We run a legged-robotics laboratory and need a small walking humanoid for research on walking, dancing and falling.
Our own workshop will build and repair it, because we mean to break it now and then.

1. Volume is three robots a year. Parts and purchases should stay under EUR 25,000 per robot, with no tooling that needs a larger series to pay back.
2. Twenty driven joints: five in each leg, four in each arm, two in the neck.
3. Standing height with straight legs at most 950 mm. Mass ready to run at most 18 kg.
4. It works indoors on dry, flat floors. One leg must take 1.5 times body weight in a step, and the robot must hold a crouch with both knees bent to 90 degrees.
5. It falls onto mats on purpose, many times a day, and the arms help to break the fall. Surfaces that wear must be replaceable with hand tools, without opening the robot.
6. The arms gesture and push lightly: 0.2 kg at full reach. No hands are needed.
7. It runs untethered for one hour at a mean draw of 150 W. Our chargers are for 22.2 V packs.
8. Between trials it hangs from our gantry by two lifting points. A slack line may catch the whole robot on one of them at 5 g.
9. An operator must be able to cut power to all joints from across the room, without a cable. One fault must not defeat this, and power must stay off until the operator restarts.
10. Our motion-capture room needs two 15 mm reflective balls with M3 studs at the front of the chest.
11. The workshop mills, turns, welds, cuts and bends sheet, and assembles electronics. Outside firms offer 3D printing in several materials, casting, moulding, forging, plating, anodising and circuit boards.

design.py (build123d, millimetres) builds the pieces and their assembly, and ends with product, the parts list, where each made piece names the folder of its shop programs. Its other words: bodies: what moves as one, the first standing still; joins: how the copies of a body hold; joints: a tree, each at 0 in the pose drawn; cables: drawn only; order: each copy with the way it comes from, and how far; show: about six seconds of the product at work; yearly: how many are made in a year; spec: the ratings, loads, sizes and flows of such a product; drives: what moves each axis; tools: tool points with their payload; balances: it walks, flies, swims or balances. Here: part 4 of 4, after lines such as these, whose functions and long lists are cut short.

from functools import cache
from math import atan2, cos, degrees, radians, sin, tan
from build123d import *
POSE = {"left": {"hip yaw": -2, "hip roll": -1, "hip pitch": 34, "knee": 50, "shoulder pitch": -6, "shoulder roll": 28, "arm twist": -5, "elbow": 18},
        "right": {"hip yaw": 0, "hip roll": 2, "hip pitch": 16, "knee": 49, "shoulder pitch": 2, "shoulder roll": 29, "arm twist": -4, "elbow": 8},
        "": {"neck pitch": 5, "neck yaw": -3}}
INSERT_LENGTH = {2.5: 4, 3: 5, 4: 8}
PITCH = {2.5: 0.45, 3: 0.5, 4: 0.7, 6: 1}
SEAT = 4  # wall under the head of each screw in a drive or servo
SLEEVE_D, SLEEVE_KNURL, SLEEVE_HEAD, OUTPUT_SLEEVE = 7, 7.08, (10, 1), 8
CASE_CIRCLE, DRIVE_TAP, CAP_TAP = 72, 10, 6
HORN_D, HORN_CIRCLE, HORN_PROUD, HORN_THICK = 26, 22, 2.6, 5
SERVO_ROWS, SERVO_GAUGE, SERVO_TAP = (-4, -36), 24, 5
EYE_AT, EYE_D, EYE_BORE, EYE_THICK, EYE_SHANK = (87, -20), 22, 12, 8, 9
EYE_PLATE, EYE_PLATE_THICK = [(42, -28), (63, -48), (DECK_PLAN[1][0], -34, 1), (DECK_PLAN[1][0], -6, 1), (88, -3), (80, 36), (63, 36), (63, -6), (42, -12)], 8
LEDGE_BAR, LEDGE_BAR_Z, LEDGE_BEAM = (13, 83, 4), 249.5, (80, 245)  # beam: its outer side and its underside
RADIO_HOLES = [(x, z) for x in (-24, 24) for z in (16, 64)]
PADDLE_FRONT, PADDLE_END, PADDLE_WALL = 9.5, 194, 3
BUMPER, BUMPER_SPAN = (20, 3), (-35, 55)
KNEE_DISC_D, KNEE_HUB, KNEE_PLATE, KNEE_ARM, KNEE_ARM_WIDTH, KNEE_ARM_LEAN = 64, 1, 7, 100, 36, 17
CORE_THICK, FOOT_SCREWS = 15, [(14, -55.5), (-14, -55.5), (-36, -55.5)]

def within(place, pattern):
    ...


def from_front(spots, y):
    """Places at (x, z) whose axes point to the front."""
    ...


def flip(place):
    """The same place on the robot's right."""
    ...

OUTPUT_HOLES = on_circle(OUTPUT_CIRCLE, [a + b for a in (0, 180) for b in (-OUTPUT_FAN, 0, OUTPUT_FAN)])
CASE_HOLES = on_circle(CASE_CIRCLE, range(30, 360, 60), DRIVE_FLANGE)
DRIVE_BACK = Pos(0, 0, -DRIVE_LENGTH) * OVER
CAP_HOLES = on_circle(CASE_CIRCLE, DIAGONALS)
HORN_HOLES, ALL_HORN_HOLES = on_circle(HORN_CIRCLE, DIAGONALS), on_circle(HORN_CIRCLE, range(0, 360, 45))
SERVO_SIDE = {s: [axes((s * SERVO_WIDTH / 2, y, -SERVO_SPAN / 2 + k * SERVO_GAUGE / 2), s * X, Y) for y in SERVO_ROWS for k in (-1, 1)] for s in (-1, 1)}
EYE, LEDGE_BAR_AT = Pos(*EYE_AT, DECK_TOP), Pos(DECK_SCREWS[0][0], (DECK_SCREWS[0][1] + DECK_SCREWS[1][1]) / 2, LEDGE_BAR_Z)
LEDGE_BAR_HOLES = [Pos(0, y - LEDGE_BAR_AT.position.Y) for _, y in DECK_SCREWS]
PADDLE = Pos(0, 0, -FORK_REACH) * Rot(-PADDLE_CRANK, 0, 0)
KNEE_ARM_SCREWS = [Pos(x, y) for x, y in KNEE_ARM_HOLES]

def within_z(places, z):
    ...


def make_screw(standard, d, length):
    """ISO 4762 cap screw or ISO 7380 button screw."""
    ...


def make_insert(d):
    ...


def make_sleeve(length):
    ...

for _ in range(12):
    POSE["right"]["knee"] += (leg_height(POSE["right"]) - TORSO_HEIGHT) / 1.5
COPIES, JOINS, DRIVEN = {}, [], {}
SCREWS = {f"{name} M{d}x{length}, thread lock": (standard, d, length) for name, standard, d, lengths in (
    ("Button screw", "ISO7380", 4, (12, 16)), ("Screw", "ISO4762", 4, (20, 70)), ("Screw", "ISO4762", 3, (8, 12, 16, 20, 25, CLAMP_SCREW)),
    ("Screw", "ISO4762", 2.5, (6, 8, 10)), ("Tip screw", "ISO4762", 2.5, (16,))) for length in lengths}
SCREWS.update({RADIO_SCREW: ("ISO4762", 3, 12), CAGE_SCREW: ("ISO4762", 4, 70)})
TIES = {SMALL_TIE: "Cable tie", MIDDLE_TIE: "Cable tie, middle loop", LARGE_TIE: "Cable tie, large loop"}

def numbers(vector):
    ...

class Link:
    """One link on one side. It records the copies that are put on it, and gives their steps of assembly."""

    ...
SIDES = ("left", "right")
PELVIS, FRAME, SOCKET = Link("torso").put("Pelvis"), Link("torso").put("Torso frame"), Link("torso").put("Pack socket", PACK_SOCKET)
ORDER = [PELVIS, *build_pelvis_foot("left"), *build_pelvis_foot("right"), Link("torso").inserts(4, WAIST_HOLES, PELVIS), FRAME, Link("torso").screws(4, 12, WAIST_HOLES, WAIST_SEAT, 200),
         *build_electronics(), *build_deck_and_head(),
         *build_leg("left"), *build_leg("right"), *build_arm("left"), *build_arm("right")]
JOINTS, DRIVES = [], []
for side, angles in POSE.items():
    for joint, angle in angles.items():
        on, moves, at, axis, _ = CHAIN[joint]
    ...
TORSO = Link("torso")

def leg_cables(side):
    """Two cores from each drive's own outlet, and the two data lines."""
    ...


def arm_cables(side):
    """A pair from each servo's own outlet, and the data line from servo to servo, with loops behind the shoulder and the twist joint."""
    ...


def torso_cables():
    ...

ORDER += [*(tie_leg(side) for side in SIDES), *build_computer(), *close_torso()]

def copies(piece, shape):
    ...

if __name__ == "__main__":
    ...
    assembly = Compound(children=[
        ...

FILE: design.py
        *copies("Sleeve 4 long", make_sleeve(SEAT)),  # Sleeve 4 long
        *copies("Sleeve 8 long", make_sleeve(OUTPUT_SLEEVE)),  # Sleeve 8 long
        *copies("Insert M2.5", make_insert(2.5)),  # Insert M2.5
        *copies("Insert M3", make_insert(3)),  # Insert M3
        *copies("Insert M4", make_insert(4)),  # Insert M4
        *copies("Button screw M4x12, thread lock", make_screw("ISO7380", 4, 12)),  # Button screw M4x12, thread lock
        *copies("Button screw M4x16, thread lock", make_screw("ISO7380", 4, 16)),  # Button screw M4x16, thread lock
        *copies("Screw M4x70, nylon patch", make_screw("ISO4762", 4, 70)),  # Screw M4x70, nylon patch
        *copies("Screw M4x70, thread lock", make_screw("ISO4762", 4, 70)),  # Screw M4x70, thread lock
        *copies("Screw M4x20, thread lock", make_screw("ISO4762", 4, 20)),  # Screw M4x20, thread lock
        *copies("Screw M3x8, thread lock", make_screw("ISO4762", 3, 8)),  # Screw M3x8, thread lock
        *copies("Screw M3x12, thread lock", make_screw("ISO4762", 3, 12)),  # Screw M3x12, thread lock
        *copies("Screw M3x16, thread lock", make_screw("ISO4762", 3, 16)),  # Screw M3x16, thread lock
        *copies("Screw M3x20, thread lock", make_screw("ISO4762", 3, 20)),  # Screw M3x20, thread lock
        *copies("Screw M3x25, thread lock", make_screw("ISO4762", 3, 25)),  # Screw M3x25, thread lock
        *copies("Screw M3x40, thread lock", make_screw("ISO4762", 3, 40)),  # Screw M3x40, thread lock
        *copies("Screw M2.5x6, thread lock", make_screw("ISO4762", 2.5, 6)),  # Screw M2.5x6, thread lock
        *copies("Screw M2.5x8, thread lock", make_screw("ISO4762", 2.5, 8)),  # Screw M2.5x8, thread lock
        *copies("Screw M2.5x10, thread lock", make_screw("ISO4762", 2.5, 10)),  # Screw M2.5x10, thread lock
        *copies("Tip screw M2.5x16, thread lock", make_screw("ISO4762", 2.5, 16)),  # Tip screw M2.5x16, thread lock
        *copies("Screw M3x12, nylon patch", make_screw("ISO4762", 3, 12)),  # Screw M3x12, nylon patch
    ])

NYLON = {"material": "PA12", "finish": "#262628 plastic"}
MADE = {
    **{piece: NYLON for piece in ("Pelvis", "Torso frame", "Flank left", "Flank right", "Shoulder deck", "Shoulder mount left", "Shoulder mount right", "Marker bracket left", "Marker bracket right",
                                  "Battery cage", "Computer tray", "Head cradle", "Shoulder stop", "Twist coupler", "Yaw link left", "Yaw link right",
                                  "Hip link left", "Hip link right", "Thigh left", "Thigh right", "Thigh hatch", "Shin left", "Shin right", "Drive cap", "Yaw cover")},
    **{piece: {**NYLON, "finish": "#333335 plastic"} for piece in ("Chest strip", "Head shell", "Face plate", "Paddle", "Thigh pad", "Shin pad", "Ankle pad", "Body pad", "Cage pad")},
    "Chest panel": {**NYLON, "finish": "#474a4f plastic"},
    "Paddle tip": {"material": "rubber", "finish": "#333335 rubber"},  # cast urethane
    "Sole": {"material": "rubber", "finish": "#b5a480 rubber"},  # cast urethane
    "Battery pad": {"material": "foam", "finish": "black foam"},
    "Servo fork": {"material": "aluminium 5052-H32", "finish": "#1e1e20 anodised"},
    **{piece: {"material": "aluminium 6061-T6", "finish": "#1e1e20 anodised"} for piece in ("Arm plate", "Shoulder yoke", "Yaw mount", "Eye plate left", "Eye plate right")},
    **{piece: {"material": "mild steel S235", "finish": "blackened steel"} for piece in ("Servo strap", "Roof strap", "Ledge bar")},
    **{piece: {"material": "stainless steel 304", "finish": "stainless steel"} for piece in ("Horn washer", "Servo shim", "Lifting eye")},
    "Knee plate": {"material": "aluminium 7075-T6", "finish": "aluminium"},
    **{piece: {"material": "aluminium 6061-T6", "finish": "aluminium"} for piece in ("Shin clamp", "Ankle bracket left", "Ankle bracket right", "Foot core")},
    **{piece: {"material": "FR4", "finish": "green plastic"} for piece in ("Power board", "Bus board")},
}


def tapped(places, d, depth, male=False):
    return [{"male": male, "d": d, "pitch": PITCH[d], "from": numbers(p.position), "to": numbers((p * Pos(0, 0, -depth)).position)} for p in places]


LEG_DRIVE = "Unitree A1 actuator, 24 V brushless motor with planetary gearbox 9.1:1, crossed-roller output bearing, encoder and driver, 33.5 N m"
SERVO = "Dynamixel XH540-V150 servo, 24 V coreless motor with gearbox 152:1, absolute encoder and driver, 6.4 N m"
HORN_THREADS = tapped(ALL_HORN_HOLES, 2.5, HORN_THICK)
BOUGHT = {
    "Leg drive case": {"bought": LEG_DRIVE, "material": "aluminium", "finish": "#1e1e20 anodised", "grams": 525,
                       "threads": tapped(CASE_HOLES, 4, DRIVE_TAP) + tapped(within(DRIVE_BACK, CAP_HOLES), 3, CAP_TAP)},
    "Leg drive output": {"bought": LEG_DRIVE, "material": "aluminium", "finish": "aluminium", "grams": 80, "threads": tapped(OUTPUT_HOLES, 4, DRIVE_TAP)},
    "Servo case": {"bought": SERVO, "material": "aluminium", "finish": "#1e1e20 anodised", "grams": 153, "threads": tapped(SERVO_SIDE[1] + SERVO_SIDE[-1], 2.5, SERVO_TAP)},
    "Servo horn": {"bought": SERVO, "material": "aluminium", "finish": "aluminium", "grams": 12, "threads": HORN_THREADS},
    "Servo idler": {"bought": "Dynamixel HN13-I101 idler with its bearing", "material": "aluminium", "finish": "aluminium", "grams": 8, "threads": HORN_THREADS},
    "Power plug": {"bought": "XT30 plug, keyed, 15 A, 30 A peak", "material": "PA6", "finish": "#e8c020 plastic", "grams": 2},
    "Data plug": {"bought": "JST EH plug, four pins, keyed, 3 A", "material": "PA6", "finish": "white plastic", "grams": 0.5},
    "Radio plug": {"bought": "JST EH plug, five pins, keyed, 3 A", "material": "PA6", "finish": "white plastic", "grams": 0.6},
    **{piece: {"bought": "cable tie 2.5 mm", "material": "PA6", "finish": "black plastic", "grams": 0.2} for piece in TIES.values()},
    "Knee bumper": {"bought": f"solid rubber strip {BUMPER[0]} x {BUMPER[1]}, 70 Shore A, cut to length", "material": "rubber CR", "finish": "black rubber"},
    **{f"Sleeve {length} long": {"bought": f"headed compression limiter for M4, knurled to {SLEEVE_KNURL} for a hole of {SLEEVE_D}, {length} long", "material": "brass C360", "finish": "black nickel"} for length in (SEAT, OUTPUT_SLEEVE)},
    "Pack socket": {"bought": "XT60 panel socket, keyed, 30 A, 60 A peak", "material": "PA6", "finish": "#e8c020 plastic", "grams": 6},
    "Pack plug": {"bought": "XT60 plug, keyed, 30 A, 60 A peak", "material": "PA6", "finish": "#e8c020 plastic", "grams": 4},
    "Grommet": {"bought": "split grommet with tapered nose, for a 16 mm hole in a 3 mm panel", "material": "rubber EPDM", "finish": "black rubber", "grams": 1},
    "Marker": {"bought": "reflective ball marker 15 mm with M3 stud", "material": "ABS", "finish": "#d4d4d8 plastic", "grams": 2, "threads": tapped([Pos()], 3, INSERT_LENGTH[3], True)},
    "Battery": {"bought": "lithium-ion battery 6S3P 21700, 22.2 V 9 Ah, 90 A, with protection, thermistor and XT60 lead", "material": "PVC", "finish": "#8fb4d8 plastic", "grams": 1400},
    "Stop radio": {"bought": "wireless emergency stop receiver 24 V 2 W with two relay contacts and aerial", "material": "ABS", "finish": "black plastic", "grams": 260,
                   "threads": tapped(from_front(RADIO_HOLES, 0), 3, 8)},
    "Computer": {"bought": "single-board computer 85 x 56, 5 V 12 W, with Wi-Fi and heat sink", "material": "aluminium", "finish": "aluminium", "grams": 150},
    "Inertial unit": {"bought": "inertial measurement unit 5 V 0.3 W", "material": "aluminium", "finish": "#b03028 paint", "grams": 12},
    "Fan": {"bought": "fan 40 x 10, 5 V 0.6 W", "material": "PBT-GF30", "finish": "black plastic", "grams": 14},
    **{f"Insert M{d}": {"bought": f"INSERT M{d}x{length}"} for d, length in INSERT_LENGTH.items()},
    **{piece: {"bought": f"{standard} M{d}x{length}", "finish": "steel" if piece.startswith("Tip") else "blackened steel"} for piece, (standard, d, length) in SCREWS.items()},
}
PLANNED_THREADS = {"Knee plate": tapped(within_z(KNEE_ARM_SCREWS, KNEE_HUB + KNEE_PLATE), 3, KNEE_PLATE), "Foot core": tapped([Pos(y, z, CORE_THICK) for y, z in FOOT_SCREWS], 4, CORE_THICK),
                   "Eye plate left": tapped([EYE], 6, EYE_PLATE_THICK), "Eye plate right": tapped([flip(EYE)], 6, EYE_PLATE_THICK), "Ledge bar": tapped(within_z(LEDGE_BAR_HOLES, LEDGE_BAR[2]), 4, LEDGE_BAR[2]),
                   "Lifting eye": tapped([Pos()], 6, EYE_SHANK, True)}
BODIES = {"torso": []}
for piece, places in COPIES.items():
    for k, (body, _) in enumerate(places, 1):
        BODIES.setdefault(body, []).append(f"{piece}-{k}")


def move(seconds, **angles):
    goal = {}
    for key, value in angles.items():
        joint = key.replace("_", " ")
        for side, angle in zip(SIDES, value) if isinstance(value, tuple) else [("", value)]:
            goal[f"{side} {joint}".strip()] = round(angle - POSE[side][joint], 1)
    return {"move": goal, "seconds": seconds}


product = {
    "name": "Small bipedal research humanoid robot",
    "yearly": 3,
    "pieces": {**{piece: {"folder": piece.lower().replace(" ", "_"), **words, **({"threads": PLANNED_THREADS[piece]} if piece in PLANNED_THREADS else {})} for piece, words in MADE.items()}, **BOUGHT},
    "bodies": BODIES,
    "joins": JOINS,
    "joints": JOINTS,
    "drives": DRIVES,
    # The paddles carry nothing: they gesture and break falls. The load is a light push at full reach.
    "tools": [{"on": f"Paddle tip-{k}", "at": Link("forearm", side).point((PADDLE * Pos(0, 0, -PADDLE_END + 2)).position), "payload_kg": 0.2} for k, side in enumerate(SIDES, 1)],
    "balances": True,
    # Rails
    #   PACK   22.2 V (25.2 V full) from the battery through the XT60 in the back, which is pulled to switch off, to the main fuse of 30 A on the power board
    #   MOTOR  22.2 V, 7 A mean, 30 A for good and 60 A for the tenth of a second of a push-off, from PACK through two banks of MOSFETs in series, each with a soft start.
    #          The controller adds up the currents that the drives report, and holds them to this
    #   LOGIC  22.2 V, 1 A, from PACK through a 3 A fuse; it stays on in a stop and feeds the radio and the converter
    #   5 V    3 A from the converter on the power board: computer, fan, bus board, inertial unit
    #   3.3 V  0.3 A from the regulator on the bus board
    # Loads; each drive and servo has its driver and encoder inside, and none has a brake
    #   leg drives       each MOTOR through its own 20 A blade fuse in a holder, XT30 and two cores of 1.5 mm2 (24 A for good; a drive takes 30 A at its peak)
    #   hip line         RS-485 from the bus board to hip yaw (address 0), on to hip roll (1) out of the back of the torso, on to the ankle (2) in the bundle through the clips
    #   thigh line       RS-485 from the bus board out of the crotch to hip pitch (0), on to the knee (1); a line has three addresses, so the legs take four lines
    #   servos           each MOTOR through its own 3 A fuse and pair of 0.34 mm2 to its socket "in" (2.4 A at stall); the socket "out" passes on only the data pair
    #   arm lines        RS-485 from the bus board to shoulder pitch, on to roll, twist and elbow; neck pitch and neck yaw hang on the right arm's line, by a port of their own
    #   radio stop       LOGIC and two relay contacts, one for each bank, by a lead with a plug at both ends; the button is on the operator's sender.
    #                    Contact A closes to GND and contact B to LOGIC. A bank conducts only while its contact is closed and the bus board holds ENABLE high
    #                    The bus board reads both contacts, PACK, MOTOR and the voltage between the banks. When either contact opens it drops ENABLE, and keeps it low until the operator restarts
    #                    Before each start it must have seen both contacts open, MOTOR dead and half of PACK between the banks; so a welded contact or a shorted bank bars the start
    #   inertial unit    5 V and a serial line from the bus board; computer: 5 V from the power board, serial line to the bus board; fan: 5 V
    # A leg drive's encoder repeats every 39.6 degrees. The robot is started hanging by its eyes, legs straight and soles level, which settles the turn.
    # Hip yaw is then checked against its stops, and the knee against its bumper in the pose HOMING.
    # Every lead runs from plug to plug without a splice, and is threaded by the small plug at its board end. The ties at the grommets are not drawn
    "cables": [*leg_cables("left"), *leg_cables("right"), *arm_cables("left"), *arm_cables("right"), *torso_cables()],
    "order": ORDER,
    "show": [move(1.1, hip_pitch=(18, 52), knee=(44, 95), ankle=(26, 30), shoulder_pitch=(35, -30), elbow=(45, 10), neck_yaw=20),
             move(1.0, hip_pitch=(15, 33), knee=(47, 46), ankle=(32, 13), shoulder_pitch=(10, 0), elbow=(20, 15), neck_yaw=0),
             move(1.2, hip_pitch=(58, 22), knee=(105, 46), ankle=(25, 24), hip_yaw=(25, 0), hip_roll=(16, -3), shoulder_pitch=(-30, 35), elbow=(10, 50), neck_yaw=-30, neck_pitch=-15),
             move(1.3, hip_pitch=(20, 20), knee=(52, 52), ankle=(32, 32), hip_yaw=(14, 14), hip_roll=(5, 5), shoulder_pitch=(30, 30), shoulder_roll=(95, 95), arm_twist=(55, 55), elbow=(75, 75), neck_yaw=40, neck_pitch=10),
             move(1.4, **{joint.replace(" ", "_"): (POSE["left"][joint], POSE["right"][joint]) for joint in POSE["left"]}, neck_yaw=POSE[""]["neck yaw"], neck_pitch=POSE[""]["neck pitch"])],
    "spec": {"grams": 16300, "volts": 22.2, "watts": 150, "run_hours": 1},
}
